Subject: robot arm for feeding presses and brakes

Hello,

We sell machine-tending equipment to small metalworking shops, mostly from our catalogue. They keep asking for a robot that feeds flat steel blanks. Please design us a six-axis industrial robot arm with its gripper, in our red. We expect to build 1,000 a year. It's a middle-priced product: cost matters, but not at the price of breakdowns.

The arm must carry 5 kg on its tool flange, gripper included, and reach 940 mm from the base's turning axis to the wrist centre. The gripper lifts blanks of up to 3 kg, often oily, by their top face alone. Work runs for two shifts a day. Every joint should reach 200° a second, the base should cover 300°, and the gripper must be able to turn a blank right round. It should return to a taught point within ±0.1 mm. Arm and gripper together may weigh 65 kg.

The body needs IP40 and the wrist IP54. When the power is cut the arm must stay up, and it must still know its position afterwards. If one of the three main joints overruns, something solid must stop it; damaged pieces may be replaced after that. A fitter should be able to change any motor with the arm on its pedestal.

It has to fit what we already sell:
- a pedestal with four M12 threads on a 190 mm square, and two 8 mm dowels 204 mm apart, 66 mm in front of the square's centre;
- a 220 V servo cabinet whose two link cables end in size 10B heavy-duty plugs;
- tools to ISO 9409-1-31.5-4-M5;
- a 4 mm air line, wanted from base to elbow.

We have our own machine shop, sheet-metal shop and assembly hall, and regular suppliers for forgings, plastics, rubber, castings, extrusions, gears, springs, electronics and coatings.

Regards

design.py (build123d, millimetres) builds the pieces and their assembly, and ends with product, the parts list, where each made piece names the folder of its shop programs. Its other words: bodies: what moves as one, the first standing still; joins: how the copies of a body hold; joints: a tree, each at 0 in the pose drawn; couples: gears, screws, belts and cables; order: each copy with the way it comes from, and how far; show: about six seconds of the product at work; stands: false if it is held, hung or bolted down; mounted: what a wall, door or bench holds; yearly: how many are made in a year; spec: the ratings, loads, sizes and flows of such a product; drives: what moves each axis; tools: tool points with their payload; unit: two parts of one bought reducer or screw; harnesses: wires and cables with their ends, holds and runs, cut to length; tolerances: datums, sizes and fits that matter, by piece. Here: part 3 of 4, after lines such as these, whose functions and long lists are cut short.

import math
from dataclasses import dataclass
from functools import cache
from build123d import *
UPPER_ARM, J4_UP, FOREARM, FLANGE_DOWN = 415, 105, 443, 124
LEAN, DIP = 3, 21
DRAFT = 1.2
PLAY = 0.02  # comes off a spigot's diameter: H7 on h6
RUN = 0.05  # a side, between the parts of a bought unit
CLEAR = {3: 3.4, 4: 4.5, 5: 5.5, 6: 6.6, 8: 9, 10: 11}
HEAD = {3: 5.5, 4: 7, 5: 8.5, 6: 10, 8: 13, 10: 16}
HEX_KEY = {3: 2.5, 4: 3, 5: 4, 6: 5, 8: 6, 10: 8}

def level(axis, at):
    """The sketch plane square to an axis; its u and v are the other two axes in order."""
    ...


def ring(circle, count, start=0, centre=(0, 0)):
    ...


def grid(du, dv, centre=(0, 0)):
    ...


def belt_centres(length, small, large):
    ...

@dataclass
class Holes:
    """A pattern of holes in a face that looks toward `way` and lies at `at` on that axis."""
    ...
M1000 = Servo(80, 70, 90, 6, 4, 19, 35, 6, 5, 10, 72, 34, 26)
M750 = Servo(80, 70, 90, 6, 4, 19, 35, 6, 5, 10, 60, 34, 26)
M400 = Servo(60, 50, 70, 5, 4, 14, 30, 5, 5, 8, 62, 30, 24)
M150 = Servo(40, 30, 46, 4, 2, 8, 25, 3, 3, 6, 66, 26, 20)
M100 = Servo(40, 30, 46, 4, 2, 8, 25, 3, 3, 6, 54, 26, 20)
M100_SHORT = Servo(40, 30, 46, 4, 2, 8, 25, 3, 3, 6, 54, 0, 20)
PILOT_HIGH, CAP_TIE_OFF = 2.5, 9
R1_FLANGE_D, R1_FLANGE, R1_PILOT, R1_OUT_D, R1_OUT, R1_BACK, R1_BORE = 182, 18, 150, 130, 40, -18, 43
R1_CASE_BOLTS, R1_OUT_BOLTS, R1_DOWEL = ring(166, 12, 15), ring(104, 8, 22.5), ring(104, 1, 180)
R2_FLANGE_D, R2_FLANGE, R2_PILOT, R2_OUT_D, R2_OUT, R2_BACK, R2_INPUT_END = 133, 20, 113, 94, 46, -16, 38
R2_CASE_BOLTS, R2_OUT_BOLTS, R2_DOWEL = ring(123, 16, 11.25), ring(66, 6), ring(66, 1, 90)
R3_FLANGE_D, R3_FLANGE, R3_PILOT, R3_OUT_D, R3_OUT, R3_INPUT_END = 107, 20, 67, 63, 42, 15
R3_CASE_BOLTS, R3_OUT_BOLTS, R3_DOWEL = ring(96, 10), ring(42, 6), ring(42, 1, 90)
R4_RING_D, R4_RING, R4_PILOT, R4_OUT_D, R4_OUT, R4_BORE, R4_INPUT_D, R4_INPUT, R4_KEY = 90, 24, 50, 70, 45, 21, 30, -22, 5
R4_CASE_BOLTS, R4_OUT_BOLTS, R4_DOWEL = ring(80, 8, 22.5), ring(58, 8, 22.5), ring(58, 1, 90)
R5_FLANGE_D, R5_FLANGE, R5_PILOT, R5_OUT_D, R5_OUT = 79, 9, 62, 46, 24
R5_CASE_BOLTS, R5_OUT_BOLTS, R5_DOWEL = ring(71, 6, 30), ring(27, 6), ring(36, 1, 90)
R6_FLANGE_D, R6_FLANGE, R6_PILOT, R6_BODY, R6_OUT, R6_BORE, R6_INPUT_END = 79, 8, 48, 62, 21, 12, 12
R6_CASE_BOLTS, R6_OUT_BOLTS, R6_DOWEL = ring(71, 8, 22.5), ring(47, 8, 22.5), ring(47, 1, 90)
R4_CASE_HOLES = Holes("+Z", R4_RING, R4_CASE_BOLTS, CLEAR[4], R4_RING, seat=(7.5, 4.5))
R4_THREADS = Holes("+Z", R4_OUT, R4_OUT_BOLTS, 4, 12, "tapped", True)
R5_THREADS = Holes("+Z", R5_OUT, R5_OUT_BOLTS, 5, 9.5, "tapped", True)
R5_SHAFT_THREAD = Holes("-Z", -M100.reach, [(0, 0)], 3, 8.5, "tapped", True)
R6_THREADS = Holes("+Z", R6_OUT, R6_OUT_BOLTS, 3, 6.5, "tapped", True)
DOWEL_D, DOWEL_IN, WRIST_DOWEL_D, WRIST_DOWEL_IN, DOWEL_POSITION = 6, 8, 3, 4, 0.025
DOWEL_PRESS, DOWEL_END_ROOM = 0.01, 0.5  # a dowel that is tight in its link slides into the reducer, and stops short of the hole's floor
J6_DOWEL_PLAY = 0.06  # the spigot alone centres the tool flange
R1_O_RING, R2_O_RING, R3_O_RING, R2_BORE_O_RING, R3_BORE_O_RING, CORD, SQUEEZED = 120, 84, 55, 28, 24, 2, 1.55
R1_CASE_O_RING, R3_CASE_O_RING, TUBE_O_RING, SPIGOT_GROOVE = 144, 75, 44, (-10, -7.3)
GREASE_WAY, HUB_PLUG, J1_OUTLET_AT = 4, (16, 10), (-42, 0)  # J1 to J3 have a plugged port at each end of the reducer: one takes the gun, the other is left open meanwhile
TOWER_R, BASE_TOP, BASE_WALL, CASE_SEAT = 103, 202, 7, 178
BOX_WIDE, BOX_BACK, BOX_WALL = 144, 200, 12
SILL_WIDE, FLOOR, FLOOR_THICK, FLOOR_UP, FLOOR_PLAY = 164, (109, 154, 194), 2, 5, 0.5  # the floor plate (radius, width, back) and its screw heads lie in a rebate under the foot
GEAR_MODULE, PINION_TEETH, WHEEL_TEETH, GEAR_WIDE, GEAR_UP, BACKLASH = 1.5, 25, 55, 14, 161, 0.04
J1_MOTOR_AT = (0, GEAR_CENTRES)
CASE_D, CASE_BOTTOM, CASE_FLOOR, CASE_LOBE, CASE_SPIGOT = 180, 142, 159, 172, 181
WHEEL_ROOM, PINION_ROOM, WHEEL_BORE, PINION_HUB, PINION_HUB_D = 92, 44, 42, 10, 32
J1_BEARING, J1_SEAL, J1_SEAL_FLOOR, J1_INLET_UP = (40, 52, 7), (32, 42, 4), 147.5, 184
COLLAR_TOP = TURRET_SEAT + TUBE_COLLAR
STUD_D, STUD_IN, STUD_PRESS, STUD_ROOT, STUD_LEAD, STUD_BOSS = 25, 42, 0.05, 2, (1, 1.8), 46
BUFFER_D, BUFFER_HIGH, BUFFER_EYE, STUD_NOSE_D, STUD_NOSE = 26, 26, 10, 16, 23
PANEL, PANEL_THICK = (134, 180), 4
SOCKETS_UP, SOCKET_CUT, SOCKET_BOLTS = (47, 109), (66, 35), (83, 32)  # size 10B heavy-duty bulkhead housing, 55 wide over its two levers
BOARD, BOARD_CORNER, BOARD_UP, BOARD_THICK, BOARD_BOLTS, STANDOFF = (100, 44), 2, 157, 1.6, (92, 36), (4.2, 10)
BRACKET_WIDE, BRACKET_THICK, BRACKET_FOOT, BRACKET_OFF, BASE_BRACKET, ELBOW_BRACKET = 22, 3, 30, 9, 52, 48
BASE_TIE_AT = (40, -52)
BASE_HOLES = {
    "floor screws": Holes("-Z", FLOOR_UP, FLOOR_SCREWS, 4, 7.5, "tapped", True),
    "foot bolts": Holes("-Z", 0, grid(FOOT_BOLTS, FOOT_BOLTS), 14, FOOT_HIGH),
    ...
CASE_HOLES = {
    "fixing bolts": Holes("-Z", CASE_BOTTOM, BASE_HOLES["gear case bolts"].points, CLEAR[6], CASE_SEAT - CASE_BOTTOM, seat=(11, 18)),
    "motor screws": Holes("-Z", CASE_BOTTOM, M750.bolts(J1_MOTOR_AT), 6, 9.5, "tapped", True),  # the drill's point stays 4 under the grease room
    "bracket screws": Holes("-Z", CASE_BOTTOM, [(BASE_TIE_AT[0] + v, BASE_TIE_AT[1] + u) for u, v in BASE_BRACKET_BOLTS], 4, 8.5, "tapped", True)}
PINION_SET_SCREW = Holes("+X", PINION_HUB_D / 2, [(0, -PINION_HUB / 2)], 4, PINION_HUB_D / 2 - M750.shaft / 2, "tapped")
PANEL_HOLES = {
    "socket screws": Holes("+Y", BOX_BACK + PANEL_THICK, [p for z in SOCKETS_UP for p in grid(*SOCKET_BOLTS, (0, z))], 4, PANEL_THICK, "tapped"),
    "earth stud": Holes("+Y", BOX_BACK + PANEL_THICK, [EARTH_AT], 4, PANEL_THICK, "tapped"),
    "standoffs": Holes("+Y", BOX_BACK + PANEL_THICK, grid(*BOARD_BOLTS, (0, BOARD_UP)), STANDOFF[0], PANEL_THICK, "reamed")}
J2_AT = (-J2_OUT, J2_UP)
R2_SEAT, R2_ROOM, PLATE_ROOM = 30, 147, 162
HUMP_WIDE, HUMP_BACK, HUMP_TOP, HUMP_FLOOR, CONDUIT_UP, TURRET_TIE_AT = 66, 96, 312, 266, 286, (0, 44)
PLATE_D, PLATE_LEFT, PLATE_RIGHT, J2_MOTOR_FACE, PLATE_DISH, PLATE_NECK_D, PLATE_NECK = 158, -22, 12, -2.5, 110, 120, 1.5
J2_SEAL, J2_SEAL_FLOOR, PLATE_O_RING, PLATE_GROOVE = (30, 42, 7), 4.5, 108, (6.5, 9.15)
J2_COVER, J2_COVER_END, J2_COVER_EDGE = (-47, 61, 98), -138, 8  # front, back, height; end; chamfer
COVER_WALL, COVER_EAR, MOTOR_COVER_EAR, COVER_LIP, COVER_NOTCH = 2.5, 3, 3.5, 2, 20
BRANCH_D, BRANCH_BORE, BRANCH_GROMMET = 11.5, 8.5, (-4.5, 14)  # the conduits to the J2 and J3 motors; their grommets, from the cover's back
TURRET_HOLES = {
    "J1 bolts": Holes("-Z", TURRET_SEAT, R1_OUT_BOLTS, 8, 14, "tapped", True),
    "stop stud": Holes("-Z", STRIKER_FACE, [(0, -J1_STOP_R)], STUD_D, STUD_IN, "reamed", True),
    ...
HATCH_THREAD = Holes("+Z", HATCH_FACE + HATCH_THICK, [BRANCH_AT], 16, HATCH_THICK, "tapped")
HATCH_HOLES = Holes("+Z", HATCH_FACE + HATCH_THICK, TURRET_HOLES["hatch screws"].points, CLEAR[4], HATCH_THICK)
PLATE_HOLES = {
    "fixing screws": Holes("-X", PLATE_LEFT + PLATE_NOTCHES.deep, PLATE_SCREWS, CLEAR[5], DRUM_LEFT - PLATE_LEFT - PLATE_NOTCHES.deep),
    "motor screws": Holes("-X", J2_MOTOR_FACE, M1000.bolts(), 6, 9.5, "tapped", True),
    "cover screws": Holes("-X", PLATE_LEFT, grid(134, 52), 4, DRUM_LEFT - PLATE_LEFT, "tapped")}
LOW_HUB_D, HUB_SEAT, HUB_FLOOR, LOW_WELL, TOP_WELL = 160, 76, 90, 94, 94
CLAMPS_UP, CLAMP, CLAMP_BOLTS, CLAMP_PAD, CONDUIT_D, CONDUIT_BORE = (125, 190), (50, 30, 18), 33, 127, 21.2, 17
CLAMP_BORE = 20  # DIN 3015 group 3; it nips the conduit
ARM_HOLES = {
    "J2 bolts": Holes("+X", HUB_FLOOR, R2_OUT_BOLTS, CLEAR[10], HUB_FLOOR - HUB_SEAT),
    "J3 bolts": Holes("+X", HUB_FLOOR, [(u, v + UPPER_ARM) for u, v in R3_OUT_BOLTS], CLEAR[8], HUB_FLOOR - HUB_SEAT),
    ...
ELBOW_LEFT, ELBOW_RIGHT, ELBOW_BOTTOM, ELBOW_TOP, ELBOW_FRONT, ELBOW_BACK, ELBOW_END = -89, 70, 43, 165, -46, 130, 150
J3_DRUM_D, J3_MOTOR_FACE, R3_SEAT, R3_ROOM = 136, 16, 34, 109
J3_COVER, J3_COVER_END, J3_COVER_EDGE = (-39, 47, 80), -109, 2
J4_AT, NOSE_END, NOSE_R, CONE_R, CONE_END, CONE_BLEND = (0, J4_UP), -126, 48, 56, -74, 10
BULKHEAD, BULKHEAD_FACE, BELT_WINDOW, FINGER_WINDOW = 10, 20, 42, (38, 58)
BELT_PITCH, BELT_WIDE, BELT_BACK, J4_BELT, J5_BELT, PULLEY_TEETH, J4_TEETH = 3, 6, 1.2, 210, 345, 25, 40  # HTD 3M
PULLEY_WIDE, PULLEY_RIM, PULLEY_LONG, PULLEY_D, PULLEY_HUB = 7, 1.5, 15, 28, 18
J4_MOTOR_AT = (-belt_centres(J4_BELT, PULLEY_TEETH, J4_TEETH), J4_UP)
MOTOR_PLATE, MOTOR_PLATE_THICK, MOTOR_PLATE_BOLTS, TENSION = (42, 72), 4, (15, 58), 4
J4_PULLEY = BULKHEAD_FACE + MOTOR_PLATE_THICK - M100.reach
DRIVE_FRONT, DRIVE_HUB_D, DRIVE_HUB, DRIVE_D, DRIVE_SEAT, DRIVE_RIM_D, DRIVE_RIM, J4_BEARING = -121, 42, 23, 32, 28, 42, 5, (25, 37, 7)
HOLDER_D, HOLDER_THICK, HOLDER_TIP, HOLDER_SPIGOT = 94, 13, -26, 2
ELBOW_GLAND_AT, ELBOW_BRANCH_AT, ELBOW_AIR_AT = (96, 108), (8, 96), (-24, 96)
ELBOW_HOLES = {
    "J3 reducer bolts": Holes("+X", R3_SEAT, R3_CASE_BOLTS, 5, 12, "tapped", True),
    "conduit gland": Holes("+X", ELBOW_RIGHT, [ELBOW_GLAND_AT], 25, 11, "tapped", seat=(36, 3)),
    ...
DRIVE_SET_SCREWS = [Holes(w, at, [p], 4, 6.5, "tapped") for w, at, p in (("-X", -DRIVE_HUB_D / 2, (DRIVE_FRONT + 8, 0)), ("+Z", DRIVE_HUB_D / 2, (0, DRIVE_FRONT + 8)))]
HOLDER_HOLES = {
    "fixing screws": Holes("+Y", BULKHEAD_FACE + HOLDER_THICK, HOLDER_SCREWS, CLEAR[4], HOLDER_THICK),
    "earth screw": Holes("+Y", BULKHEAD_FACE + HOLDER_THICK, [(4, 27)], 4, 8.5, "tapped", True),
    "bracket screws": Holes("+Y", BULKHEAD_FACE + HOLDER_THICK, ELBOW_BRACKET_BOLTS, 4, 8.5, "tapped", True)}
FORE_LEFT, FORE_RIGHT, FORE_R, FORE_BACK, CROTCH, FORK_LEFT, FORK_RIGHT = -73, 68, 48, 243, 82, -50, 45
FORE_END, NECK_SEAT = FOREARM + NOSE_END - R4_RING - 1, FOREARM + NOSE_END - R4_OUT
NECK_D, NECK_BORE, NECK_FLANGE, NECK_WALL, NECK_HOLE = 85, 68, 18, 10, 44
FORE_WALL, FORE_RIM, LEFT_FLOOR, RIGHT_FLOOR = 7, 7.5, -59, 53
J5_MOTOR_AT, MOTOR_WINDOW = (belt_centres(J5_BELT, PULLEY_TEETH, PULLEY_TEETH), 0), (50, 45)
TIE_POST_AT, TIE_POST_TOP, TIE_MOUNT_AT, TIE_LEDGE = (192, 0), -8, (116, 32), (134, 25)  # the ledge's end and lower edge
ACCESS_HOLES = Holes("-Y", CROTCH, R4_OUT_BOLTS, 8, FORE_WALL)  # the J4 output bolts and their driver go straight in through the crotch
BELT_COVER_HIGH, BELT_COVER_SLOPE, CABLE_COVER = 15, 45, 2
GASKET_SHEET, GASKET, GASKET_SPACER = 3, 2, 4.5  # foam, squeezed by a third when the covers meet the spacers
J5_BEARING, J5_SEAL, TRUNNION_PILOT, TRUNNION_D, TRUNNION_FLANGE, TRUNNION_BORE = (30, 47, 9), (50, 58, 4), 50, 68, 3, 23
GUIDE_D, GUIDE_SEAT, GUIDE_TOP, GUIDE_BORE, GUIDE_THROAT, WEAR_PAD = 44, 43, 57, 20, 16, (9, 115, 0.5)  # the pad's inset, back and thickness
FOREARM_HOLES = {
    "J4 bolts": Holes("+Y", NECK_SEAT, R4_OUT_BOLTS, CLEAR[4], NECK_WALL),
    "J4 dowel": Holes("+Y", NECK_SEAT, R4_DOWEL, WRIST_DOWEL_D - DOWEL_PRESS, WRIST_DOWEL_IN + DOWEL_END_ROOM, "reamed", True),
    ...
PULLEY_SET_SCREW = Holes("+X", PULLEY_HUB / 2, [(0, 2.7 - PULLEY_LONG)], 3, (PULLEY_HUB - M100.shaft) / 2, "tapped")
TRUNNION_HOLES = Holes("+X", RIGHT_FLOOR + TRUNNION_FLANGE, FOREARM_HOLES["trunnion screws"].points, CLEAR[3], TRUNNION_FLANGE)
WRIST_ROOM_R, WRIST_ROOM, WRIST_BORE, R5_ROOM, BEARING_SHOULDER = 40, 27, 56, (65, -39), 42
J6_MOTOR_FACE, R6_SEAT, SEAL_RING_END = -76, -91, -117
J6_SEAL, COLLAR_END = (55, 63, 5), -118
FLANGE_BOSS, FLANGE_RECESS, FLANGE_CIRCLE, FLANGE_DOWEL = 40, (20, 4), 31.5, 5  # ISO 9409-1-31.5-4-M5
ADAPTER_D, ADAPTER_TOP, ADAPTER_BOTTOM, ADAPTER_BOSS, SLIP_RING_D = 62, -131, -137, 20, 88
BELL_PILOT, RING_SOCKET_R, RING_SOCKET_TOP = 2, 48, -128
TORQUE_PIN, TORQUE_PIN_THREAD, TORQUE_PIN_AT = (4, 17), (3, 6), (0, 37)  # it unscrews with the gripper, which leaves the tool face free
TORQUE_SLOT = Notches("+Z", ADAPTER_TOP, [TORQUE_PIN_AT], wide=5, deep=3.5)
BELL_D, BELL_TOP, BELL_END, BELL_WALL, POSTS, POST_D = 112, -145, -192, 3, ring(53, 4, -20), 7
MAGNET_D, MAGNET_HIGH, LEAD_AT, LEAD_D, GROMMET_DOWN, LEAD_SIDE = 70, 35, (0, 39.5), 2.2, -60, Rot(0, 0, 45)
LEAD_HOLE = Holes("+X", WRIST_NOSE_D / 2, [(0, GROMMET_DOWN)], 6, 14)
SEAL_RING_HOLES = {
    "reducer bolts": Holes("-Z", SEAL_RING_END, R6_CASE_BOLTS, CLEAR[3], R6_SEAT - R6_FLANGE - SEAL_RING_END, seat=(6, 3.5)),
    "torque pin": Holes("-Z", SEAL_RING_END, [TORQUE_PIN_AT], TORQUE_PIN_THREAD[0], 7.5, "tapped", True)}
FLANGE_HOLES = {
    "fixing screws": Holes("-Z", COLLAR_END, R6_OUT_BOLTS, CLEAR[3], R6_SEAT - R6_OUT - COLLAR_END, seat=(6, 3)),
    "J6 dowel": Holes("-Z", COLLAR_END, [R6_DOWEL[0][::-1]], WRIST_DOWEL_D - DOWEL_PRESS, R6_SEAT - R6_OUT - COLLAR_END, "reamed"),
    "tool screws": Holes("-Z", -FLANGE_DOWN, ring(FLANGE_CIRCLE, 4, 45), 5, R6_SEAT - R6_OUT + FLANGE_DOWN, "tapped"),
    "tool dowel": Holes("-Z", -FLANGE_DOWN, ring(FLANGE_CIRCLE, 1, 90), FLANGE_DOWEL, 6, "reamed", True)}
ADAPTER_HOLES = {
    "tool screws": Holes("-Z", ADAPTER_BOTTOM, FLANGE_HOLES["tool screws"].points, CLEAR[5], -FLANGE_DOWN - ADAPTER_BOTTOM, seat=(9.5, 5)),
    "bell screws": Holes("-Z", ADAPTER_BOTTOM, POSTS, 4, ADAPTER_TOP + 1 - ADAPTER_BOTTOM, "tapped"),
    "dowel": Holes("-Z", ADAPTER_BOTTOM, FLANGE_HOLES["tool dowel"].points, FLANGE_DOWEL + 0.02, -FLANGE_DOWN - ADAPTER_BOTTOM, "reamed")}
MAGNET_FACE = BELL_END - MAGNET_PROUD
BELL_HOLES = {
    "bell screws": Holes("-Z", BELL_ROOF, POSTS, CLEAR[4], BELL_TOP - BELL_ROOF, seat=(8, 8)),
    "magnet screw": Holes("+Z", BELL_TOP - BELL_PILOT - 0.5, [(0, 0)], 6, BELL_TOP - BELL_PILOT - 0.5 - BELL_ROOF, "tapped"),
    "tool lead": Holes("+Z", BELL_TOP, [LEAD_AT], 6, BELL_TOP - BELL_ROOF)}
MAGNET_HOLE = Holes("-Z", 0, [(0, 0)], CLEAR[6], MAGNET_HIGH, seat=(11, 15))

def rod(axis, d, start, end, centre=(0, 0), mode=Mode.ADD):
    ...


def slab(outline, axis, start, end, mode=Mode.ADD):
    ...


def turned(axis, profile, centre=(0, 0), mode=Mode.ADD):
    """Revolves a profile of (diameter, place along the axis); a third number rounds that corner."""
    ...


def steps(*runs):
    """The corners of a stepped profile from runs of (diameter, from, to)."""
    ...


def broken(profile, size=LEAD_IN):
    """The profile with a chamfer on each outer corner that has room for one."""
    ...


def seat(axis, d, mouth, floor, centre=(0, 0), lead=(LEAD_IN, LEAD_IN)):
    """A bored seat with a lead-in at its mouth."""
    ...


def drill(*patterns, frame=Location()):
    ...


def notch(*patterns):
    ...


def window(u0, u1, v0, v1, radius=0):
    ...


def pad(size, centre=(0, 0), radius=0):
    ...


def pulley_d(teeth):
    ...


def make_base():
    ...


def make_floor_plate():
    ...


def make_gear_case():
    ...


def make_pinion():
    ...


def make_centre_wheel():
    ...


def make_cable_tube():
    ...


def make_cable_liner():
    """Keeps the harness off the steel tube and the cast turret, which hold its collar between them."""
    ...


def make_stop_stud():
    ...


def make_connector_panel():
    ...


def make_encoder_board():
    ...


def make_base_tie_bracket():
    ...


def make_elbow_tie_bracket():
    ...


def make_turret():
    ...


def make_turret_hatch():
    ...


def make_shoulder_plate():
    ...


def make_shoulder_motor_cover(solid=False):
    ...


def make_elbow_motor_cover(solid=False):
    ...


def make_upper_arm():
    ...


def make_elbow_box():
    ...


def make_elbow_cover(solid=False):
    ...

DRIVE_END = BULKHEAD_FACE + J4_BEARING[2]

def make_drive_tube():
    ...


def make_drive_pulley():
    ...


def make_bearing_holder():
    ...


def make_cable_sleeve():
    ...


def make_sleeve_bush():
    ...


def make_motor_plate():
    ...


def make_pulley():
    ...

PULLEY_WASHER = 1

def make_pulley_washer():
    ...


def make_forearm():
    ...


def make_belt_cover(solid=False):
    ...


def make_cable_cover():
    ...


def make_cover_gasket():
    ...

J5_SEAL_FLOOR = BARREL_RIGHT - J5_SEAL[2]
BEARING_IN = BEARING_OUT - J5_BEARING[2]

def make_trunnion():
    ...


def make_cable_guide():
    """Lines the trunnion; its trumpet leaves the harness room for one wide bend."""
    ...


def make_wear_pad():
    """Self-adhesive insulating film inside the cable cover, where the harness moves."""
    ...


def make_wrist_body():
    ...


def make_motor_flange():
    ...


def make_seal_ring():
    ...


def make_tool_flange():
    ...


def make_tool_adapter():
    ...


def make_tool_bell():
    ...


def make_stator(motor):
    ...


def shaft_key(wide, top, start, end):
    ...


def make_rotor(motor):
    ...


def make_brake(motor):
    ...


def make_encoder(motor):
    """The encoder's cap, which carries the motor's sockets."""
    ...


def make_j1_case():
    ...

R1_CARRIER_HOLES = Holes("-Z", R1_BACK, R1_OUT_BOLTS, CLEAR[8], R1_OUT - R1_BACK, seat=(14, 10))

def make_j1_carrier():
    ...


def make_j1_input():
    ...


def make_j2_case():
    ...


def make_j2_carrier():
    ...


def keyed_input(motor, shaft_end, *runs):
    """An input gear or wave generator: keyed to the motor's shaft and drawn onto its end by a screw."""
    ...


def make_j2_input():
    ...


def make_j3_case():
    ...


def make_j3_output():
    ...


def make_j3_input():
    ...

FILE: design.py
def make_j4_case():
    with BuildPart() as hat:
        turned("Z", broken(steps((R4_PILOT - PLAY, -3, 0), (R4_RING_D, 0, R4_RING), (62 + 2 * RUN, R4_RING, 19), (69 + 2 * RUN, 19, 9),
                                 (50, 9, 40), (48.5, 40, 7), (R4_INPUT_D + 2 * RUN, 7, -3))))
        drill(R4_CASE_HOLES)
    return hat.part


def make_j4_output():
    with BuildPart() as spline:
        turned("Z", broken(steps((69, 9 + RUN, 19 - RUN), (62, 19 - RUN, R4_RING + 1), (R4_OUT_D - PLAY, R4_RING + 1, R4_OUT), (R4_INPUT_D + 2 * RUN, R4_OUT, 41), (50 + 2 * RUN, 41, 9 + RUN))))
        drill(R4_THREADS, Holes("+Z", R4_OUT, R4_DOWEL, WRIST_DOWEL_D + PLAY, WRIST_DOWEL_IN))
    return spline.part

def make_j4_input():
    with BuildPart() as shaft:
        turned("Z", broken(steps((R4_INPUT_D - 0.02, R4_INPUT, 30), (48.5 - 2 * RUN, 30, 41 - RUN), (R4_INPUT_D, 41 - RUN, R4_OUT - 0.5), (0, R4_OUT - 0.5, R4_INPUT)), 0.3))
        shaft_key(R4_KEY, R4_INPUT_D / 2 + 2.5, R4_INPUT + 1, -7)
        seat("Z", R4_BORE, R4_OUT - 0.5, R4_INPUT)
    return shaft.part


def make_j5_case():
    with BuildPart() as case:
        turned("Z", broken(steps((R5_FLANGE_D, -R5_FLANGE, 0), (R5_PILOT - PLAY, 0, 19), (R5_OUT_D + 2 * RUN, 19, 16), (53 + 2 * RUN, 16, 10),
                                 (R5_OUT_D + 2 * RUN, 10, -3), (10 + 2 * RUN, -3, -R5_FLANGE))))
        drill(Holes("+Z", 0, R5_CASE_BOLTS, CLEAR[4], R5_FLANGE))
    return case.part


def make_j5_output():
    with BuildPart() as cup:
        turned("Z", broken(steps((R5_OUT_D, -2, 10 + RUN), (53, 10 + RUN, 16 - RUN), (R5_OUT_D - PLAY, 16 - RUN, R5_OUT), (0, R5_OUT, 10), (44.5, 10, -2))))
        drill(R5_THREADS, Holes("+Z", R5_OUT, R5_DOWEL, WRIST_DOWEL_D + PLAY, WRIST_DOWEL_IN))
    return cup.part


def make_j5_input():
    shoulder = PULLEY_LONG - M100.reach
    with BuildPart() as shaft:
        turned("Z", broken(steps((M100.shaft, -M100.reach, shoulder), (10, shoulder, RUN - 3), (44.5 - 2 * RUN, RUN - 3, 5), (10, 5, 10 - RUN), (0, 10 - RUN, -M100.reach)), 0.3))
        shaft_key(M100.key, M100.key_top, 1 - M100.reach, shoulder - 0.5)
        drill(R5_SHAFT_THREAD)
    return shaft.part


def make_j6_case():
    with BuildPart() as case:
        turned("Z", broken(steps((R6_PILOT - PLAY, -2, 0), (R6_FLANGE_D, 0, R6_FLANGE), (R6_BODY - PLAY, R6_FLANGE, 20), (54 + 2 * RUN, 20, 17), (58 + 2 * RUN, 17, 11),
                                 (42 + 2 * RUN, 11, -2)), 0.3))
        drill(Holes("+Z", R6_FLANGE, R6_CASE_BOLTS, CLEAR[3], R6_FLANGE))
    return case.part


def make_j6_output():
    with BuildPart() as cup:
        turned("Z", broken(steps((42, 0, 11 + RUN), (58, 11 + RUN, 17 - RUN), (54, 17 - RUN, R6_OUT), (R6_BORE, R6_OUT, 14), (40.5, 14, 0)), 0.3))
        drill(R6_THREADS, Holes("+Z", R6_OUT, R6_DOWEL, WRIST_DOWEL_D + J6_DOWEL_PLAY, WRIST_DOWEL_IN))
    return cup.part


def make_j6_input():
    return keyed_input(M100, M100.reach - J6_MOTOR_FACE + R6_SEAT, (18, -9, 0), (40.5 - 2 * RUN, 0, 7), (18, 7, R6_INPUT_END))


# ================================================================ Standard parts
def hex_socket(across, top, deep):
    with BuildSketch(Plane.XY.offset(top)) as socket:
        RegularPolygon(across / 2, 6, major_radius=False)
    extrude(socket.sketch, -deep, mode=Mode.SUBTRACT)


def hexagon(across, start, end):
    with BuildSketch(Plane.XY.offset(start)) as flats:
        RegularPolygon(across / 2, 6, major_radius=False)
    extrude(flats.sketch, end - start)


def shank(d, length):
    tip = min(0.12 * d, 0.6)
    return [(0, -length), (d - 2 * tip, -length), (d, tip - length), (d, 0)]


@cache
def make_cap_screw(d, length):
    with BuildPart() as screw:
        turned("Z", [*shank(d, length), (HEAD[d], 0), (HEAD[d], 0.9 * d), (0.9 * HEAD[d], d), (0, d)])
        hex_socket(HEX_KEY[d], d, 0.55 * d)
    return screw.part


@cache
def make_button_screw(d, length):
    head = {3: 5.7, 4: 7.6, 6: 10.5}[d]
    with BuildPart() as screw:
        turned("Z", [*shank(d, length), (head, 0), (head, 0.08 * d), (0.91 * head, 0.22 * d), (0.7 * head, 0.44 * d), (0.48 * head, 0.55 * d), (0, 0.55 * d)])
        hex_socket({3: 2, 4: 2.5, 6: 4}[d], 0.55 * d, 0.35 * d)
    return screw.part


@cache
def make_set_screw(d, length):
    with BuildPart() as screw:
        turned("Z", [*shank(d, length), (0, 0)])
        hex_socket(d / 2, 0, 0.39 * length)
    return screw.part


@cache
def make_sleeve(bore, outside, length, edge=0.2):
    """Washers, dowels, studs, standoffs and bearing rings."""
    with BuildPart() as sleeve:
        turned("Z", broken(steps((outside, 0, length), (bore, length, 0)), edge))
    return sleeve.part


def make_inner_ring(bore, outside, wide):  # sealed ball bearings, drawn as two plain rings
    return make_sleeve(bore, bore + 0.32 * (outside - bore), wide, 0.3)


def make_outer_ring(bore, outside, wide):
    return make_sleeve(bore + 0.32 * (outside - bore) + 2 * RUN, outside, wide, 0.3)


def make_nut(d, across, high):
    corners, bevel = 1.16 * across, 0.05 * across
    with BuildPart() as nut:
        hexagon(across, 0, high)
        turned("Z", [(d, 0), (across, 0), (corners, bevel), (corners, high - bevel), (across, high), (d, high)], mode=Mode.INTERSECT)
    return nut.part


def make_o_ring(bore):
    """`bore` as fitted: a ring on a spigot is stretched 2% onto the root of its groove."""
    with BuildPart() as seal:
        Torus((bore + CORD) / 2, CORD / 2)
    return seal.part


def make_lip_seal(bore, outside, wide):
    with BuildPart() as seal:
        turned("Z", [(outside, 0), (outside, wide), (outside - 2, wide), (outside - 2, 1.2), (bore + 3, 1.2), (bore + 2, wide - 0.5), (bore, wide - 0.5), (bore, wide - 1.5), (bore + 1, 0)])
    return seal.part


def make_belt(length, teeth):  # its teeth, which lie in the pulleys' grooves, are left off
    """The belt's back, from the driven pulley on the origin to the motor's at +y."""
    centres, sides = belt_centres(length, PULLEY_TEETH, teeth), []
    for back in (BELT_BACK, 0):
        large, small = pulley_d(teeth) / 2 + back, pulley_d(PULLEY_TEETH) / 2 + back
        sin = (large - small) / centres
        cos = math.sqrt(1 - sin * sin)
        with BuildSketch() as side:
            with BuildLine():
                driven = ThreePointArc((-large * cos, large * sin), (0, -large), (large * cos, large * sin))
                driver = ThreePointArc((small * cos, centres + small * sin), (0, centres + small), (-small * cos, centres + small * sin))
                Line(driven @ 1, driver @ 0)
                Line(driver @ 1, driven @ 0)
            make_face()
        sides.append(side.sketch)
    with BuildPart() as belt:
        for side, mode in zip(sides, (Mode.ADD, Mode.SUBTRACT)):
            slab(side, "Z", -(PULLEY_WIDE + BELT_WIDE) / 2, -(PULLEY_WIDE - BELT_WIDE) / 2, mode)
    return belt.part


def make_buffer():
    with BuildPart() as buffer:
        turned("Z", steps((BUFFER_D, 0, BUFFER_HIGH), (BUFFER_EYE, BUFFER_HIGH, STUD_NOSE), (STUD_NOSE_D - 0.4, STUD_NOSE, STUD_ROOT), (STUD_NOSE_D + 2 * STUD_ROOT, 0)))
        fillet(buffer.edges().group_by(Axis.Z)[-1].sort_by(SortBy.LENGTH)[-1], 3)
    return buffer.part


def make_clamp_half():
    with BuildPart() as half:
        slab(pad(CLAMP[:2], radius=3), "Z", -CLAMP[2], 0)
        rod("Y", CLAMP_BORE, -CLAMP[1], CLAMP[1], mode=Mode.SUBTRACT)
        drill(Holes("+Z", 0, ring(CLAMP_BOLTS, 2), CLEAR[6], CLAMP[2]))
    return half.part


CONDUIT_GLAND, BRANCH_GLAND, GLAND_THREAD, UNION_THREAD, UNION_IN = 30, 21, 7, 11, 18


def make_conduit_gland():
    with BuildPart() as gland:
        turned("Z", broken(steps((25, -GLAND_THREAD, 0), (28, 0, CONDUIT_GLAND), (0, CONDUIT_GLAND, -GLAND_THREAD)), 1))
        hexagon(30, 0, 7)
        turned("Z", steps((0, -GLAND_THREAD, CONDUIT_GLAND), (CONDUIT_D, CONDUIT_GLAND, 8), (CONDUIT_BORE + 2, 8, -GLAND_THREAD)), mode=Mode.SUBTRACT)
    return gland.part


GLAND_KNEE = Pos(0, 0, 13) * Rot(0, 45, 0)


def make_angled_gland():
    knee = GLAND_KNEE.position.Z
    with BuildPart() as gland:
        turned("Z", broken(steps((25, -GLAND_THREAD, 0), (27, 0, knee), (0, knee, -GLAND_THREAD))))
        hexagon(30, 0, 6)
        with Locations(GLAND_KNEE):
            Sphere(14.5)
            Cylinder(14, CONDUIT_GLAND, align=(Align.CENTER, Align.CENTER, Align.MIN))
            Sphere(CONDUIT_D / 2 + 0.5, mode=Mode.SUBTRACT)
            Cylinder(CONDUIT_D / 2, CONDUIT_GLAND, align=(Align.CENTER, Align.CENTER, Align.MIN), mode=Mode.SUBTRACT)
        rod("Z", CONDUIT_BORE + 2, -GLAND_THREAD, knee, mode=Mode.SUBTRACT)
    return gland.part


def make_branch_gland():
    with BuildPart() as gland:
        turned("Z", broken(steps((16, -GLAND_THREAD, 0), (15, 0, BRANCH_GLAND), (0, BRANCH_GLAND, -GLAND_THREAD)), 1))
        hexagon(19, 0, 5)
        hexagon(19, 8, 17)
        turned("Z", steps((0, -GLAND_THREAD, BRANCH_GLAND), (BRANCH_D, BRANCH_GLAND, 8), (BRANCH_BORE + 2, 8, -GLAND_THREAD)), mode=Mode.SUBTRACT)
    return gland.part


def make_grommet():
    with BuildPart() as grommet:
        turned("Z", broken(steps((6.6, -8, 0), (9.5, 0, 2.5), (LEAD_D, 2.5, -8)), 0.4))
    return grommet.part


def make_blanking_plug():
    with BuildPart() as plug:
        turned("Z", broken(steps((ACCESS_HOLES.d - 0.5, -FORE_WALL), (ACCESS_HOLES.d + 1.2, 3 - FORE_WALL, 0), (11, 0, 1), (0, 1, -FORE_WALL)), 0.4))
    return plug.part


def make_torque_pin():
    with BuildPart() as pin:
        turned("Z", broken([*shank(*TORQUE_PIN_THREAD), (TORQUE_PIN[0], 0), TORQUE_PIN, (0, TORQUE_PIN[1])], 0.2))
        hex_socket(2, TORQUE_PIN[1], 2.5)
    return pin.part


def make_conduit_grommet():
    """A split block that fills the notch of a motor cover; its two ribs straddle the cover's wall."""
    (inside, outside), half = BRANCH_GROMMET, COVER_NOTCH / 2
    with BuildPart() as grommet:
        slab(window(-half - 0.3, half, -half, half), "Y", inside, outside)
        for start in (inside, 0):
            slab(window(-half - 2, 0, -half, half), "Y", start, start + 1.5)
        turned("Y", [(0, inside), (17, inside), (BRANCH_D, outside - 8), (BRANCH_D, outside), (0, outside)], mode=Mode.SUBTRACT)
    return grommet.part


def make_air_union():
    with BuildPart() as union:
        turned("Z", broken(steps((10, -UNION_IN, -UNION_THREAD), (12, -UNION_THREAD, 0), (10, 0, 12), (0, 12, -UNION_IN))))
        hexagon(14, 0, 7)
        turned("Z", steps((0, -UNION_IN, 12), (4, 12, 0), (2.5, 0, -6), (4, -6, -UNION_IN)), mode=Mode.SUBTRACT)
    return union.part


INSERT, INSERT_IN, SOCKET_FLANGE = (64, 34), 12, 4


def make_socket_housing():
    with BuildPart() as housing:
        slab(pad((93, 43), radius=4), "Z", 0, SOCKET_FLANGE)
        slab(pad((73, 43), radius=4), "Z", SOCKET_FLANGE, 28)
        for side in (-1, 1):  # the two levers, drawn in one with the housing
            rod("Y", 7, -27.5, 27.5, (side * 16, 16))
            with BuildSketch(level("Z", 11)):
                add(window(side * 10, side * 54, -25.5, 25.5, 2))
                add(window(0, side * 50, -23.5, 23.5), mode=Mode.SUBTRACT)
            extrude(amount=10)
        slab(pad(INSERT, radius=2), "Z", 0, 28, Mode.SUBTRACT)
        drill(Holes("+Z", SOCKET_FLANGE, grid(*SOCKET_BOLTS), CLEAR[4], SOCKET_FLANGE))
    return housing.part


def make_socket_insert():
    with BuildPart() as insert:
        slab(pad(INSERT, radius=2), "Z", -INSERT_IN, 14)
        with BuildSketch(Plane.XY.offset(14)):  # pins here, so that the live link cable has the shrouded contacts
            for x, columns, rows, count, d in ((-20, 2, 4, 8, 2.5), (0, 3, 4, 12, 1.6), (20, 3, 6, 17, 1.6)):
                with Locations([Pos(x, 0) * p for p in GridLocations(14 / columns, 28 / rows, columns, rows).local_locations[:count]]):
                    Circle(d / 2)
        extrude(amount=10)
    return insert.part


def make_tie_mount():
    with BuildPart() as mount:
        slab(window(-5, 14, -5, 5, 1.5), "Z", 0, 2)
        slab(window(5, 14, -5, 5, 1.5), "Z", 2, 4.5)
        slab(window(7.5, 11.5, 1, 3), "Y", -5, 5, Mode.SUBTRACT)
        rod("Z", CLEAR[3], 0, 2, mode=Mode.SUBTRACT)
    return mount.part


def make_slip_ring_rotor():  # tracks, brushes and balls are undrawn
    with BuildPart() as rotor:
        turned("Z", steps((83, ADAPTER_BOTTOM, ADAPTER_BOTTOM + 2), (67, ADAPTER_BOTTOM + 2, ADAPTER_TOP), (ADAPTER_D - 0.06, ADAPTER_TOP, ADAPTER_BOTTOM)))
    return rotor.part


def make_slip_ring_stator():
    socket = ring(2 * RING_SOCKET_R, 1, LEAD_SIDE.orientation.Z)[0]
    with BuildPart() as stator:
        turned("Z", steps((SLIP_RING_D, ADAPTER_BOTTOM, ADAPTER_TOP), (67.2, ADAPTER_TOP, ADAPTER_BOTTOM + 2.1), (83.2, ADAPTER_BOTTOM + 2.1, ADAPTER_BOTTOM)))
        rod("Z", 11, ADAPTER_BOTTOM + 2.1, RING_SOCKET_TOP, socket)  # M5 socket
        drill(Holes("+Z", RING_SOCKET_TOP, [socket], 7.4, 5.2))
        notch(TORQUE_SLOT)
    return stator.part


TERMINALS = (15, 16, 13)


def make_magnet():
    with BuildPart() as magnet:
        turned("Z", steps((MAGNET_D, 0, MAGNET_HIGH), (0, MAGNET_HIGH, 0), (34, 0, 0.5), (MAGNET_D - 8, 0.5, 0)))
        slab(pad((2 * TERMINALS[0], TERMINALS[1]), (-MAGNET_D / 2, 0), 1), "Z", 3, TERMINALS[2])
        drill(MAGNET_HOLE)
    return magnet.part


# ================================================================ Places
def on_axis(axis, at, centre=(0, 0)):
    return level(axis, at).location * Pos(*centre)


def bolt_places(frame, points, at, way="+Z"):
    return [frame * place for place in Holes(way, at, points, 0, 0).places()]


def motor_bolts(frame, motor):
    return bolt_places(frame, motor.bolts(), -motor.flange, "-Z")


def placed(frame, holes, lift=0):
    return [frame * place for place in holes.places(lift)]


GROUND = Location()
SHOULDER = Pos(0, *J2_AT)
ARM = SHOULDER * Rot(LEAN, 0, 0)
ELBOW = ARM * Pos(0, 0, UPPER_ARM) * Rot(DIP - LEAN, 0, 0)
ROLL = ELBOW * Pos(0, 0, J4_UP)
FORE = ROLL * Pos(0, -FOREARM, 0)
WRIST = FORE * Rot(-DIP, 0, 0)
R1, R2, R3 = Pos(0, 0, BASE_TOP), SHOULDER * on_axis("X", R2_SEAT), ELBOW * on_axis("X", R3_SEAT)
R2_TURNED, R3_TURNED, R5_TURNED = ARM * on_axis("X", R2_SEAT), ARM * on_axis("X", R3_SEAT, (0, UPPER_ARM)), WRIST * on_axis("X", LEFT_FLOOR)
R4, R5, R6 = ROLL * on_axis("Y", NOSE_END), FORE * on_axis("X", LEFT_FLOOR), WRIST * Pos(0, 0, R6_SEAT) * Rot(180, 0, -90)
MOTOR1 = on_axis("Z", CASE_BOTTOM, J1_MOTOR_AT)
MOTOR2 = SHOULDER * Pos(J2_MOTOR_FACE, 0, 0) * Rot(0, 90, 0)
MOTOR3 = ELBOW * Pos(J3_MOTOR_FACE, 0, 0) * Rot(0, 90, 0)
MOTOR4 = ELBOW * on_axis("Y", BULKHEAD_FACE + MOTOR_PLATE_THICK, J4_MOTOR_AT) * Rot(0, 0, -90)
MOTOR5 = FORE * Pos(LEFT_FLOOR, *J5_MOTOR_AT) * Rot(0, -90, 0)
MOTOR6 = R6 * Pos(0, 0, R6_SEAT - J6_MOTOR_FACE)
PINION = on_axis("Z", GEAR_UP, J1_MOTOR_AT) * Rot(0, 0, 90)
MOTOR_PLATES = [MOTOR4, MOTOR5]
TENSION_SCREWS = placed(ELBOW, ELBOW_HOLES["motor plate screws"], MOTOR_PLATE_THICK) + placed(FORE, FOREARM_HOLES["motor plate screws"], MOTOR_PLATE_THICK)
PULLEYS = [MOTOR4 * Pos(0, 0, M100.reach), MOTOR5 * Pos(0, 0, M100.reach), R5 * Pos(0, 0, -M100.reach) * Rot(180, 0, 0)]
J3_STUDS = placed(ARM, ARM_HOLES["J3 stop studs"])
STOP_STUDS = BASE_HOLES["stop stud"].places() + placed(ARM, ARM_HOLES["stop stud"]) + TURRET_HOLES["stop stud"].places() + J3_STUDS
BUFFERS = STOP_STUDS[:2] + J3_STUDS
BLANKING_PLUGS = [FORE * on_axis("Y", CROTCH + abs(z) * math.tan(math.radians(DRAFT)), (x, z)) for x, z in ACCESS_HOLES.points]
GREASE_PLUGS = [*BASE_HOLES["grease plug"].places(), *TURRET_HOLES["J1 grease plug"].places(-3), *TURRET_HOLES["J2 grease plug"].places(), *placed(ELBOW, ELBOW_HOLES["grease plug"])]
CLAMPS = [ARM * on_axis("X", CLAMP_PAD + CLAMP[2], (0, z)) for z in CLAMPS_UP]
TURRET_GLAND = TURRET_HOLES["conduit gland"].places()[0]
ELBOW_GLAND = ELBOW * on_axis("X", ELBOW_RIGHT - ELBOW_HOLES["conduit gland"].seat[1], ELBOW_GLAND_AT) * Rot(0, 0, -150)
BRANCH_GLANDS = HATCH_THREAD.places() + placed(ELBOW, ELBOW_HOLES["branch gland"])
BRANCH_GROMMETS = [SHOULDER * Pos(PLATE_LEFT - COVER_NOTCH / 2, J2_COVER[1]), ELBOW * Pos(J3_MOTOR_FACE - COVER_NOTCH / 2, J3_COVER[1])]
AIR_UNIONS = BASE_HOLES["air union"].places() + placed(ELBOW, ELBOW_HOLES["air union"])
TIE_MOUNTS = [FORE * on_axis("X", RIGHT_FLOOR, TIE_MOUNT_AT), FORE * on_axis("X", TIE_POST_TOP, TIE_POST_AT),
              on_axis("Z", HUMP_FLOOR, TURRET_TIE_AT) * Rot(0, 0, -90), WRIST * Pos(CAP_TIE_OFF, 0, J6_MOTOR_FACE + M100_SHORT.length)]
GROMMETS = placed(WRIST * LEAD_SIDE, LEAD_HOLE) + placed(WRIST, BELL_HOLES["tool lead"])
SOCKETS = [Pos(0, BOX_BACK + PANEL_THICK, z) * Rot(-90, 0, 0) for z in SOCKETS_UP]
BOARD_PLACE = on_axis("Y", BOX_BACK + PANEL_THICK - STANDOFF[1], (0, BOARD_UP))
EARTH_STUD = PANEL_HOLES["earth stud"].places()[0]
EARTH_LUGS = {"panel": EARTH_STUD * Pos(0, 0, -PANEL_THICK) * Rot(180, 0, 0), "base": BASE_HOLES["earth screw"].places()[0], "turret": TURRET_HOLES["earth screw"].places()[0],
              "elbow": placed(ROLL, HOLDER_HOLES["earth screw"])[0], "forearm": FORE * on_axis("X", FORK_LEFT, FOREARM_HOLES["earth screw"].points[0])}
WASHER, LOCK_WASHER, J2_WASHER, J3_WASHER, RING_WASHER = 0.8, 0.5, (10.5, 20, 2), (8.4, 16, 1.6), (4.3, 12, 1)

if __name__ == "__main__":
    cap, button, grub, tie_mount = make_cap_screw, make_button_screw, make_set_screw, make_tie_mount()
    pulley, pulley_washer, motor_plate, gasket, buffer, clamp_half = make_pulley(), make_pulley_washer(), make_motor_plate(), make_cover_gasket(), make_buffer(), make_clamp_half()
    grommet, branch_gland, air_union, housing, insert = make_grommet(), make_branch_gland(), make_air_union(), make_socket_housing(), make_socket_insert()
    drum_o_ring, conduit_grommet, stop_stud, blanking_plug = make_o_ring(R2_PILOT - 2 * SQUEEZED), make_conduit_grommet(), make_stop_stud(), make_blanking_plug()
    assembly = Compound(children=[
        GROUND * make_base(),  # Base-1
        Pos(0, 0, FLOOR_UP - FLOOR_THICK) * make_floor_plate(),  # Floor plate-1
        *[p * button(4, 8) for p in BASE_HOLES["floor screws"].places(FLOOR_THICK)],  # Floor screw
        R1 * make_j1_case(),  # J1 reducer case-1
        R1 * make_j1_carrier(),  # J1 reducer carrier-1
        R1 * make_j1_input(),  # J1 input sleeve-1
        *[p * cap(6, 30) for p in BASE_HOLES["reducer bolts"].places(R1_FLANGE)],  # J1 case bolt
        *[p * cap(8, 60) for p in placed(R1, R1_CARRIER_HOLES)],  # J1 output bolt
        R1 * Pos(0, 0, R1_OUT - SQUEEZED / 2) * make_o_ring(R1_O_RING),  # J1 O-ring-1
        R1 * Pos(0, 0, sum(SPIGOT_GROOVE) / 2) * make_o_ring(R1_PILOT - 2 * SQUEEZED),  # J1 case O-ring-1
        GROUND * make_cable_tube(),  # Cable tube-1
        GROUND * make_cable_liner(),  # Cable liner-1
        Pos(0, 0, COLLAR_TOP + SQUEEZED / 2) * make_o_ring(TUBE_O_RING),  # Tube O-ring-1
        Pos(0, 0, GEAR_UP) * Rot(0, 0, 90) * make_centre_wheel(),  # Centre wheel-1
        GROUND * make_gear_case(),  # Gear case-1
        *[p * cap(6, 30) for p in CASE_HOLES["fixing bolts"].places()],  # Gear case bolt
        Pos(0, 0, CASE_FLOOR - J1_BEARING[2]) * make_inner_ring(*J1_BEARING),  # J1 bearing inner ring-1
        Pos(0, 0, CASE_FLOOR - J1_BEARING[2]) * make_outer_ring(*J1_BEARING),  # J1 bearing outer ring-1
        Pos(0, 0, J1_SEAL_FLOOR) * make_lip_seal(*J1_SEAL),  # J1 lip seal-1
        MOTOR1 * make_stator(M750),  # Stator 750-1
        MOTOR1 * Rot(0, 0, 90) * make_rotor(M750),  # Rotor 750-1
        MOTOR1 * make_brake(M750),  # Brake 750-1
        MOTOR1 * make_encoder(M750),  # Encoder 750-1
        *[p * cap(6, 18) for p in motor_bolts(MOTOR1, M750) + motor_bolts(MOTOR2, M1000)],  # Large motor screw
        PINION * make_pinion(),  # Pinion-1
        placed(PINION, PINION_SET_SCREW, M750.key_top + 4 - PINION_HUB_D / 2)[0] * grub(4, 4),  # Pinion set screw-1
        Pos(*BASE_TIE_AT, CASE_BOTTOM) * Rot(0, 180, 90) * make_base_tie_bracket(),  # Base tie bracket-1
        GROUND * make_connector_panel(),  # Connector panel-1
        *[p * button(4, 10) for p in BASE_HOLES["panel screws"].places(PANEL_THICK)],  # Panel screw
        *[p * housing for p in SOCKETS],  # Socket housing
        *[p * insert for p in SOCKETS],  # Socket insert
        *[p * cap(4, 8) for p in PANEL_HOLES["socket screws"].places(SOCKET_FLANGE)],  # Socket screw
        EARTH_STUD * button(4, 10),  # Earth stud-1
        *[p * make_sleeve(4.3, 8, LOCK_WASHER, 0.1) for p in EARTH_LUGS.values()],  # Earth lock washer
        EARTH_LUGS["panel"] * Pos(0, 0, LOCK_WASHER + WASHER) * make_nut(4, 7, 3.2),  # Earth nut-1
        *[p * Pos(0, 0, LOCK_WASHER + WASHER) * button(4, 8) for link, p in EARTH_LUGS.items() if link != "panel"],  # Earth screw
        *[p * make_sleeve(3, *STANDOFF, 0.1) for p in PANEL_HOLES["standoffs"].places(-STANDOFF[1])],  # Standoff
        BOARD_PLACE * make_encoder_board(),  # Encoder board-1
        *[p * button(3, 6) for p in bolt_places(BOARD_PLACE, grid(*BOARD_BOLTS), BOARD_THICK)],  # Board screw

        GROUND * make_turret(),  # Turret-1
        GROUND * make_turret_hatch(),  # Turret hatch-1
        *[p * cap(4, 14) for p in HATCH_HOLES.places()],  # Hatch screw
        R2 * make_j2_case(),  # J2 reducer case-1
        R2_TURNED * make_j2_carrier(),  # J2 reducer carrier-1
        R2 * Rot(0, 0, -90) * make_j2_input(),  # J2 input gear-1
        R2 * Pos(0, 0, R2_INPUT_END) * cap(5, 45),  # J2 input screw-1
        *[p * cap(5, 35) for p in TURRET_HOLES["reducer bolts"].places(R2_FLANGE)],  # J2 case bolt
        R2 * Pos(0, 0, R2_OUT - SQUEEZED / 2) * make_o_ring(R2_O_RING),  # J2 O-ring-1
        R2 * Pos(0, 0, R2_OUT - SQUEEZED / 2) * make_o_ring(R2_BORE_O_RING),  # J2 bore O-ring-1
        SHOULDER * make_shoulder_plate(),  # Shoulder plate-1
        *[SHOULDER * on_axis("X", x) * drum_o_ring for x in (sum(PLATE_GROOVE) / 2, R2_SEAT + sum(SPIGOT_GROOVE) / 2)],  # Drum O-ring
        SHOULDER * on_axis("X", J2_SEAL_FLOOR) * make_lip_seal(*J2_SEAL),  # J2 lip seal-1
        *[p * cap(5, 16) for p in placed(SHOULDER, PLATE_HOLES["fixing screws"])],  # Shoulder plate screw
        MOTOR2 * make_stator(M1000),  # Stator 1000-1
        MOTOR2 * make_rotor(M1000),  # Rotor 1000-1
        MOTOR2 * make_brake(M1000),  # Brake 1000-1
        MOTOR2 * make_encoder(M1000),  # Encoder 1000-1
        SHOULDER * make_shoulder_motor_cover(),  # Shoulder motor cover-1
        *[p * cap(4, 10) for p in placed(SHOULDER, PLATE_HOLES["cover screws"], MOTOR_COVER_EAR) + placed(ELBOW, ELBOW_HOLES["J3 cover screws"], MOTOR_COVER_EAR)],  # Motor cover screw

        ARM * make_upper_arm(),  # Upper arm-1
        *[p * make_sleeve(*J2_WASHER) for p in placed(ARM, ARM_HOLES["J2 bolts"])],  # J2 output washer
        *[p * cap(10, 30) for p in placed(ARM, ARM_HOLES["J2 bolts"], J2_WASHER[2])],  # J2 output bolt
        *[p * make_sleeve(*J3_WASHER) for p in placed(ARM, ARM_HOLES["J3 bolts"])],  # J3 output washer
        *[p * cap(8, 25) for p in placed(ARM, ARM_HOLES["J3 bolts"], J3_WASHER[2])],  # J3 output bolt

        *[r * Pos(*at[0], top - DOWEL_IN) * make_sleeve(0, DOWEL_D, 2 * DOWEL_IN, 0.6)
          for r, at, top in ((R1, R1_DOWEL, R1_OUT), (R2_TURNED, R2_DOWEL, R2_OUT), (R3_TURNED, R3_DOWEL, R3_OUT))],  # Output dowel
        *[p * grub(8, 8) for p in GREASE_PLUGS],  # Grease plug
        *[p * grub(*HUB_PLUG) for p in bolt_places(ARM, ARM_HOLES["hub plugs"].points, HUB_FLOOR, "+X")],  # Hub plug
        *[p * stop_stud for p in STOP_STUDS],  # Stop stud
        *[p * buffer for p in BUFFERS],  # Buffer
        *[p * Rot(0, turn, 0) * clamp_half for turn in (0, 180) for p in CLAMPS],  # Conduit clamp half
        *[p * cap(6, 45) for p in placed(ARM, ARM_HOLES["clamp screws"], 2 * CLAMP[2])],  # Clamp screw
        TURRET_GLAND * make_conduit_gland(),  # Conduit gland-1
        ELBOW_GLAND * make_angled_gland(),  # Angled conduit gland-1
        *[p * branch_gland for p in BRANCH_GLANDS],  # Cable gland
        *[p * conduit_grommet for p in BRANCH_GROMMETS],  # Conduit grommet
        *[p * air_union for p in AIR_UNIONS],  # Air union

        ELBOW * make_elbow_box(),  # Elbow box-1
        R3 * make_j3_case(),  # J3 circular spline-1
        R3_TURNED * make_j3_output(),  # J3 flexspline-1
        R3 * Rot(0, 0, -90) * make_j3_input(),  # J3 wave generator-1
        R3 * Pos(0, 0, R3_INPUT_END) * cap(5, 12),  # J3 input screw-1
        R3 * Pos(0, 0, R3_OUT - SQUEEZED / 2) * make_o_ring(R3_O_RING),  # J3 O-ring-1
        R3 * Pos(0, 0, R3_OUT - SQUEEZED / 2) * make_o_ring(R3_BORE_O_RING),  # J3 bore O-ring-1
        R3 * Pos(0, 0, SQUEEZED / 2) * make_o_ring(R3_CASE_O_RING),  # J3 case O-ring-1
        *[p * cap(5, 30) for p in placed(ELBOW, ELBOW_HOLES["J3 reducer bolts"], R3_FLANGE)],  # J3 case bolt
        MOTOR3 * make_stator(M400),  # Stator 400-1
        MOTOR3 * make_rotor(M400),  # Rotor 400-1
        MOTOR3 * make_brake(M400),  # Brake 400-1
        MOTOR3 * make_encoder(M400),  # Encoder 400-1
        *[p * cap(5, 16) for p in motor_bolts(MOTOR3, M400)],  # J3 motor screw
        ELBOW * make_elbow_motor_cover(),  # Elbow motor cover-1
        ELBOW * make_elbow_cover(),  # Elbow cover-1
        *[p * cap(4, 10) for p in placed(ELBOW, ELBOW_HOLES["cover screws"], COVER_EAR)],  # Elbow cover screw
        *[p * button(6, 8) for p in placed(ELBOW, ELBOW_HOLES["top accessory screws"])],  # Top accessory screw
        *[p * button(4, 6) for p in placed(ELBOW, ELBOW_HOLES["side accessory screw"])],  # Side accessory screw
        R4 * make_j4_case(),  # J4 flexspline-1
        R4 * make_j4_output(),  # J4 circular spline-1
        R4 * make_j4_input(),  # J4 wave generator-1
        *[p * cap(4, 30) for p in placed(R4, R4_CASE_HOLES)],  # J4 case bolt
        *[p * cap(4, 20) for p in placed(R4, R4_THREADS, NECK_WALL)],  # J4 output bolt
        *[r * Pos(*at[0], top - WRIST_DOWEL_IN + DOWEL_END_ROOM) * make_sleeve(0, WRIST_DOWEL_D, 2 * WRIST_DOWEL_IN, 0.3)
          for r, at, top in ((R4, R4_DOWEL, R4_OUT), (R5_TURNED, R5_DOWEL, R5_OUT), (R6, R6_DOWEL, R6_OUT))],  # Wrist dowel
        ROLL * make_drive_tube(),  # Drive tube-1
        ROLL * make_drive_pulley(),  # Drive pulley-1
        *[placed(ROLL, h, R4_INPUT_D / 2 + 4 - DRIVE_HUB_D / 2)[0] * grub(4, 4) for h in DRIVE_SET_SCREWS],  # Drive tube set screw
        ROLL * on_axis("Y", DRIVE_END) * make_inner_ring(*J4_BEARING),  # J4 bearing inner ring-1
        ROLL * on_axis("Y", DRIVE_END) * make_outer_ring(*J4_BEARING),  # J4 bearing outer ring-1
        ROLL * make_bearing_holder(),  # Bearing holder-1
        *[p * cap(4, 20) for p in placed(ROLL, HOLDER_HOLES["fixing screws"])],  # Holder screw
        ROLL * on_axis("Y", BULKHEAD_FACE + HOLDER_THICK) * Rot(0, 180, 0) * make_elbow_tie_bracket(),  # Elbow tie bracket-1
        *[p * button(4, 10) for p in CASE_HOLES["bracket screws"].places(BRACKET_THICK) + placed(ROLL, HOLDER_HOLES["bracket screws"], BRACKET_THICK)],  # Bracket screw
        ROLL * make_cable_sleeve(),  # Cable sleeve-1
        FORE * Pos(0, NECK_SEAT) * make_sleeve_bush(),  # Sleeve bush-1
        MOTOR4 * make_stator(M100),  # Stator 100-1
        MOTOR4 * make_rotor(M100),  # Rotor 100-1
        MOTOR4 * make_brake(M100),  # Brake 100-1
        MOTOR4 * make_encoder(M100),  # Encoder 100-1
        MOTOR5 * make_stator(M150),  # Stator 150-1
        MOTOR5 * make_rotor(M150),  # Rotor 150-1
        MOTOR5 * make_brake(M150),  # Brake 150-1
        MOTOR5 * make_encoder(M150),  # Encoder 150-1
        *[m * motor_plate for m in MOTOR_PLATES],  # Motor plate
        *[p * cap(4, 10) for m in MOTOR_PLATES for p in motor_bolts(m, M100)],  # Small motor screw
        *[p * make_sleeve(4.3, 9, WASHER, 0.1) for p in TENSION_SCREWS],  # Tension washer
        *[p * Pos(0, 0, WASHER) * cap(4, 12) for p in TENSION_SCREWS],  # Tension screw
        *[p * pulley for p in PULLEYS],  # Pulley
        *[p * pulley_washer for p in PULLEYS],  # Pulley washer
        *[p * Pos(0, 0, PULLEY_WASHER) * button(3, 8) for p in PULLEYS],  # Pulley screw
        *[placed(p, PULLEY_SET_SCREW, M100.key_top + 4 - PULLEY_HUB / 2)[0] * grub(3, 4) for p in PULLEYS],  # Pulley set screw
        ROLL * on_axis("Y", J4_PULLEY) * Rot(0, 0, 90) * make_belt(J4_BELT, J4_TEETH),  # J4 belt-1

        FORE * make_forearm(),  # Forearm-1
        *[p * blanking_plug for p in BLANKING_PLUGS],  # Blanking plug
        R5 * make_j5_case(),  # J5 circular spline-1
        R5_TURNED * make_j5_output(),  # J5 flexspline-1
        R5 * make_j5_input(),  # J5 wave generator-1
        *[p * cap(4, 16) for p in placed(FORE, FOREARM_HOLES["J5 reducer bolts"], R5_FLANGE)],  # J5 case bolt
        *[p * cap(5, 16) for p in bolt_places(WRIST, R5_OUT_BOLTS, -WRIST_ROOM, "+X")],  # J5 output bolt
        FORE * Pos(LEFT_FLOOR - M100.reach, 0, 0) * Rot(0, -90, 0) * make_belt(J5_BELT, PULLEY_TEETH),  # J5 belt-1
        FORE * make_trunnion(),  # Trunnion-1
        FORE * make_cable_guide(),  # Cable guide-1
        *[p * cap(3, 10) for p in placed(FORE, TRUNNION_HOLES)],  # Trunnion screw
        FORE * on_axis("X", BEARING_IN) * make_inner_ring(*J5_BEARING),  # J5 bearing inner ring-1
        FORE * on_axis("X", BEARING_IN) * make_outer_ring(*J5_BEARING),  # J5 bearing outer ring-1
        FORE * on_axis("X", J5_SEAL_FLOOR) * make_lip_seal(*J5_SEAL),  # J5 lip seal-1
        *[p * tie_mount for p in TIE_MOUNTS],  # Tie mount
        *[p * Pos(0, 0, 2) * button(3, 8) for p in TIE_MOUNTS],  # Tie mount screw
        *[FORE * on_axis("X", x - (GASKET_SHEET - GASKET) / 2) * gasket for x in (FORE_LEFT - GASKET, FORE_RIGHT)],  # Cover gasket
        *[p * make_sleeve(3.1, GASKET_SPACER, GASKET, 0.1) for side in ("belt", "cable") for p in placed(FORE, FOREARM_HOLES[side + " cover screws"])],  # Gasket spacer
        FORE * make_belt_cover(),  # Belt cover-1
        *[p * cap(3, 10) for p in placed(FORE, FOREARM_HOLES["belt cover screws"], GASKET + COVER_EAR)],  # Belt cover screw
        FORE * on_axis("X", FORE_RIGHT + GASKET) * make_cable_cover(),  # Cable cover-1
        FORE * on_axis("X", FORE_RIGHT + GASKET - WEAR_PAD[2]) * make_wear_pad(),  # Wear pad-1
        *[p * button(3, 10) for p in placed(FORE, FOREARM_HOLES["cable cover screws"], GASKET + CABLE_COVER)],  # Cable cover screw

        WRIST * make_wrist_body(),  # Wrist body-1
        *[p * grommet for p in GROMMETS],  # Grommet
        MOTOR6 * make_stator(M100_SHORT),  # J6 stator-1
        MOTOR6 * make_rotor(M100_SHORT),  # J6 rotor-1
        MOTOR6 * make_encoder(M100_SHORT),  # J6 encoder-1
        *[p * cap(4, 12) for p in motor_bolts(MOTOR6, M100)],  # J6 motor screw
        WRIST * make_motor_flange(),  # Motor flange-1
        R6 * make_j6_case(),  # J6 circular spline-1
        R6 * make_j6_output(),  # J6 flexspline-1
        R6 * make_j6_input(),  # J6 wave generator-1
        R6 * Pos(0, 0, R6_INPUT_END) * cap(3, 8),  # J6 input screw-1
        WRIST * make_seal_ring(),  # Seal ring-1
        WRIST * Pos(0, 0, SEAL_RING_END) * make_lip_seal(*J6_SEAL),  # J6 lip seal-1
        *[p * cap(3, 35) for p in placed(WRIST, SEAL_RING_HOLES["reducer bolts"])],  # J6 case bolt
        WRIST * make_tool_flange(),  # Tool flange-1
        *[p * cap(3, 8) for p in placed(WRIST, FLANGE_HOLES["fixing screws"])],  # J6 output bolt
        placed(WRIST, FLANGE_HOLES["tool dowel"], -6)[0] * make_sleeve(0, FLANGE_DOWEL, 12, 0.5),  # Tool dowel-1
        WRIST * make_tool_adapter(),  # Tool adapter-1
        *[p * cap(5, 16) for p in placed(WRIST, ADAPTER_HOLES["tool screws"])],  # Tool screw
        WRIST * make_slip_ring_rotor(),  # Slip ring rotor-1
        WRIST * make_slip_ring_stator(),  # Slip ring stator-1
        placed(WRIST, SEAL_RING_HOLES["torque pin"])[0] * make_torque_pin(),  # Torque pin-1
        WRIST * make_tool_bell(),  # Tool bell-1
        *[p * make_sleeve(4.2, POST_D, ADAPTER_BOTTOM - RING_WASHER[2] - BELL_TOP) for p in bolt_places(WRIST, POSTS, BELL_TOP)],  # Bell spacer
        *[p * make_sleeve(*RING_WASHER, 0.1) for p in bolt_places(WRIST, POSTS, ADAPTER_BOTTOM - RING_WASHER[2])],  # Slip ring washer
        *[p * cap(4, 30) for p in placed(WRIST, BELL_HOLES["bell screws"])],  # Bell screw
        WRIST * Pos(0, 0, MAGNET_FACE) * make_magnet(),  # Holding magnet-1
        placed(WRIST * Pos(0, 0, MAGNET_FACE), MAGNET_HOLE)[0] * cap(6, 30),  # Magnet screw-1
    ])


# ================================================================ Product
def at(frame, x=0, y=0, z=0):
    return [round(v, 3) for v in (frame * Pos(x, y, z)).position]


def way(frame, x=0, y=0, z=0):
    return [round(v, 6) for v in (frame * Pos(x, y, z)).position - frame.position]


def copies(name, last, first=1):
    return [f"{name}-{k}" for k in range(first, last + 1)]


def one(*names):
    return [name + "-1" for name in names]


def made(name, material, finish):
    return {name: {"folder": name.lower().replace(" ", "_"), "material": material, "finish": finish}}


def standard(size, *names, **more):
    return {name: {"bought": size, **more} for name in names}
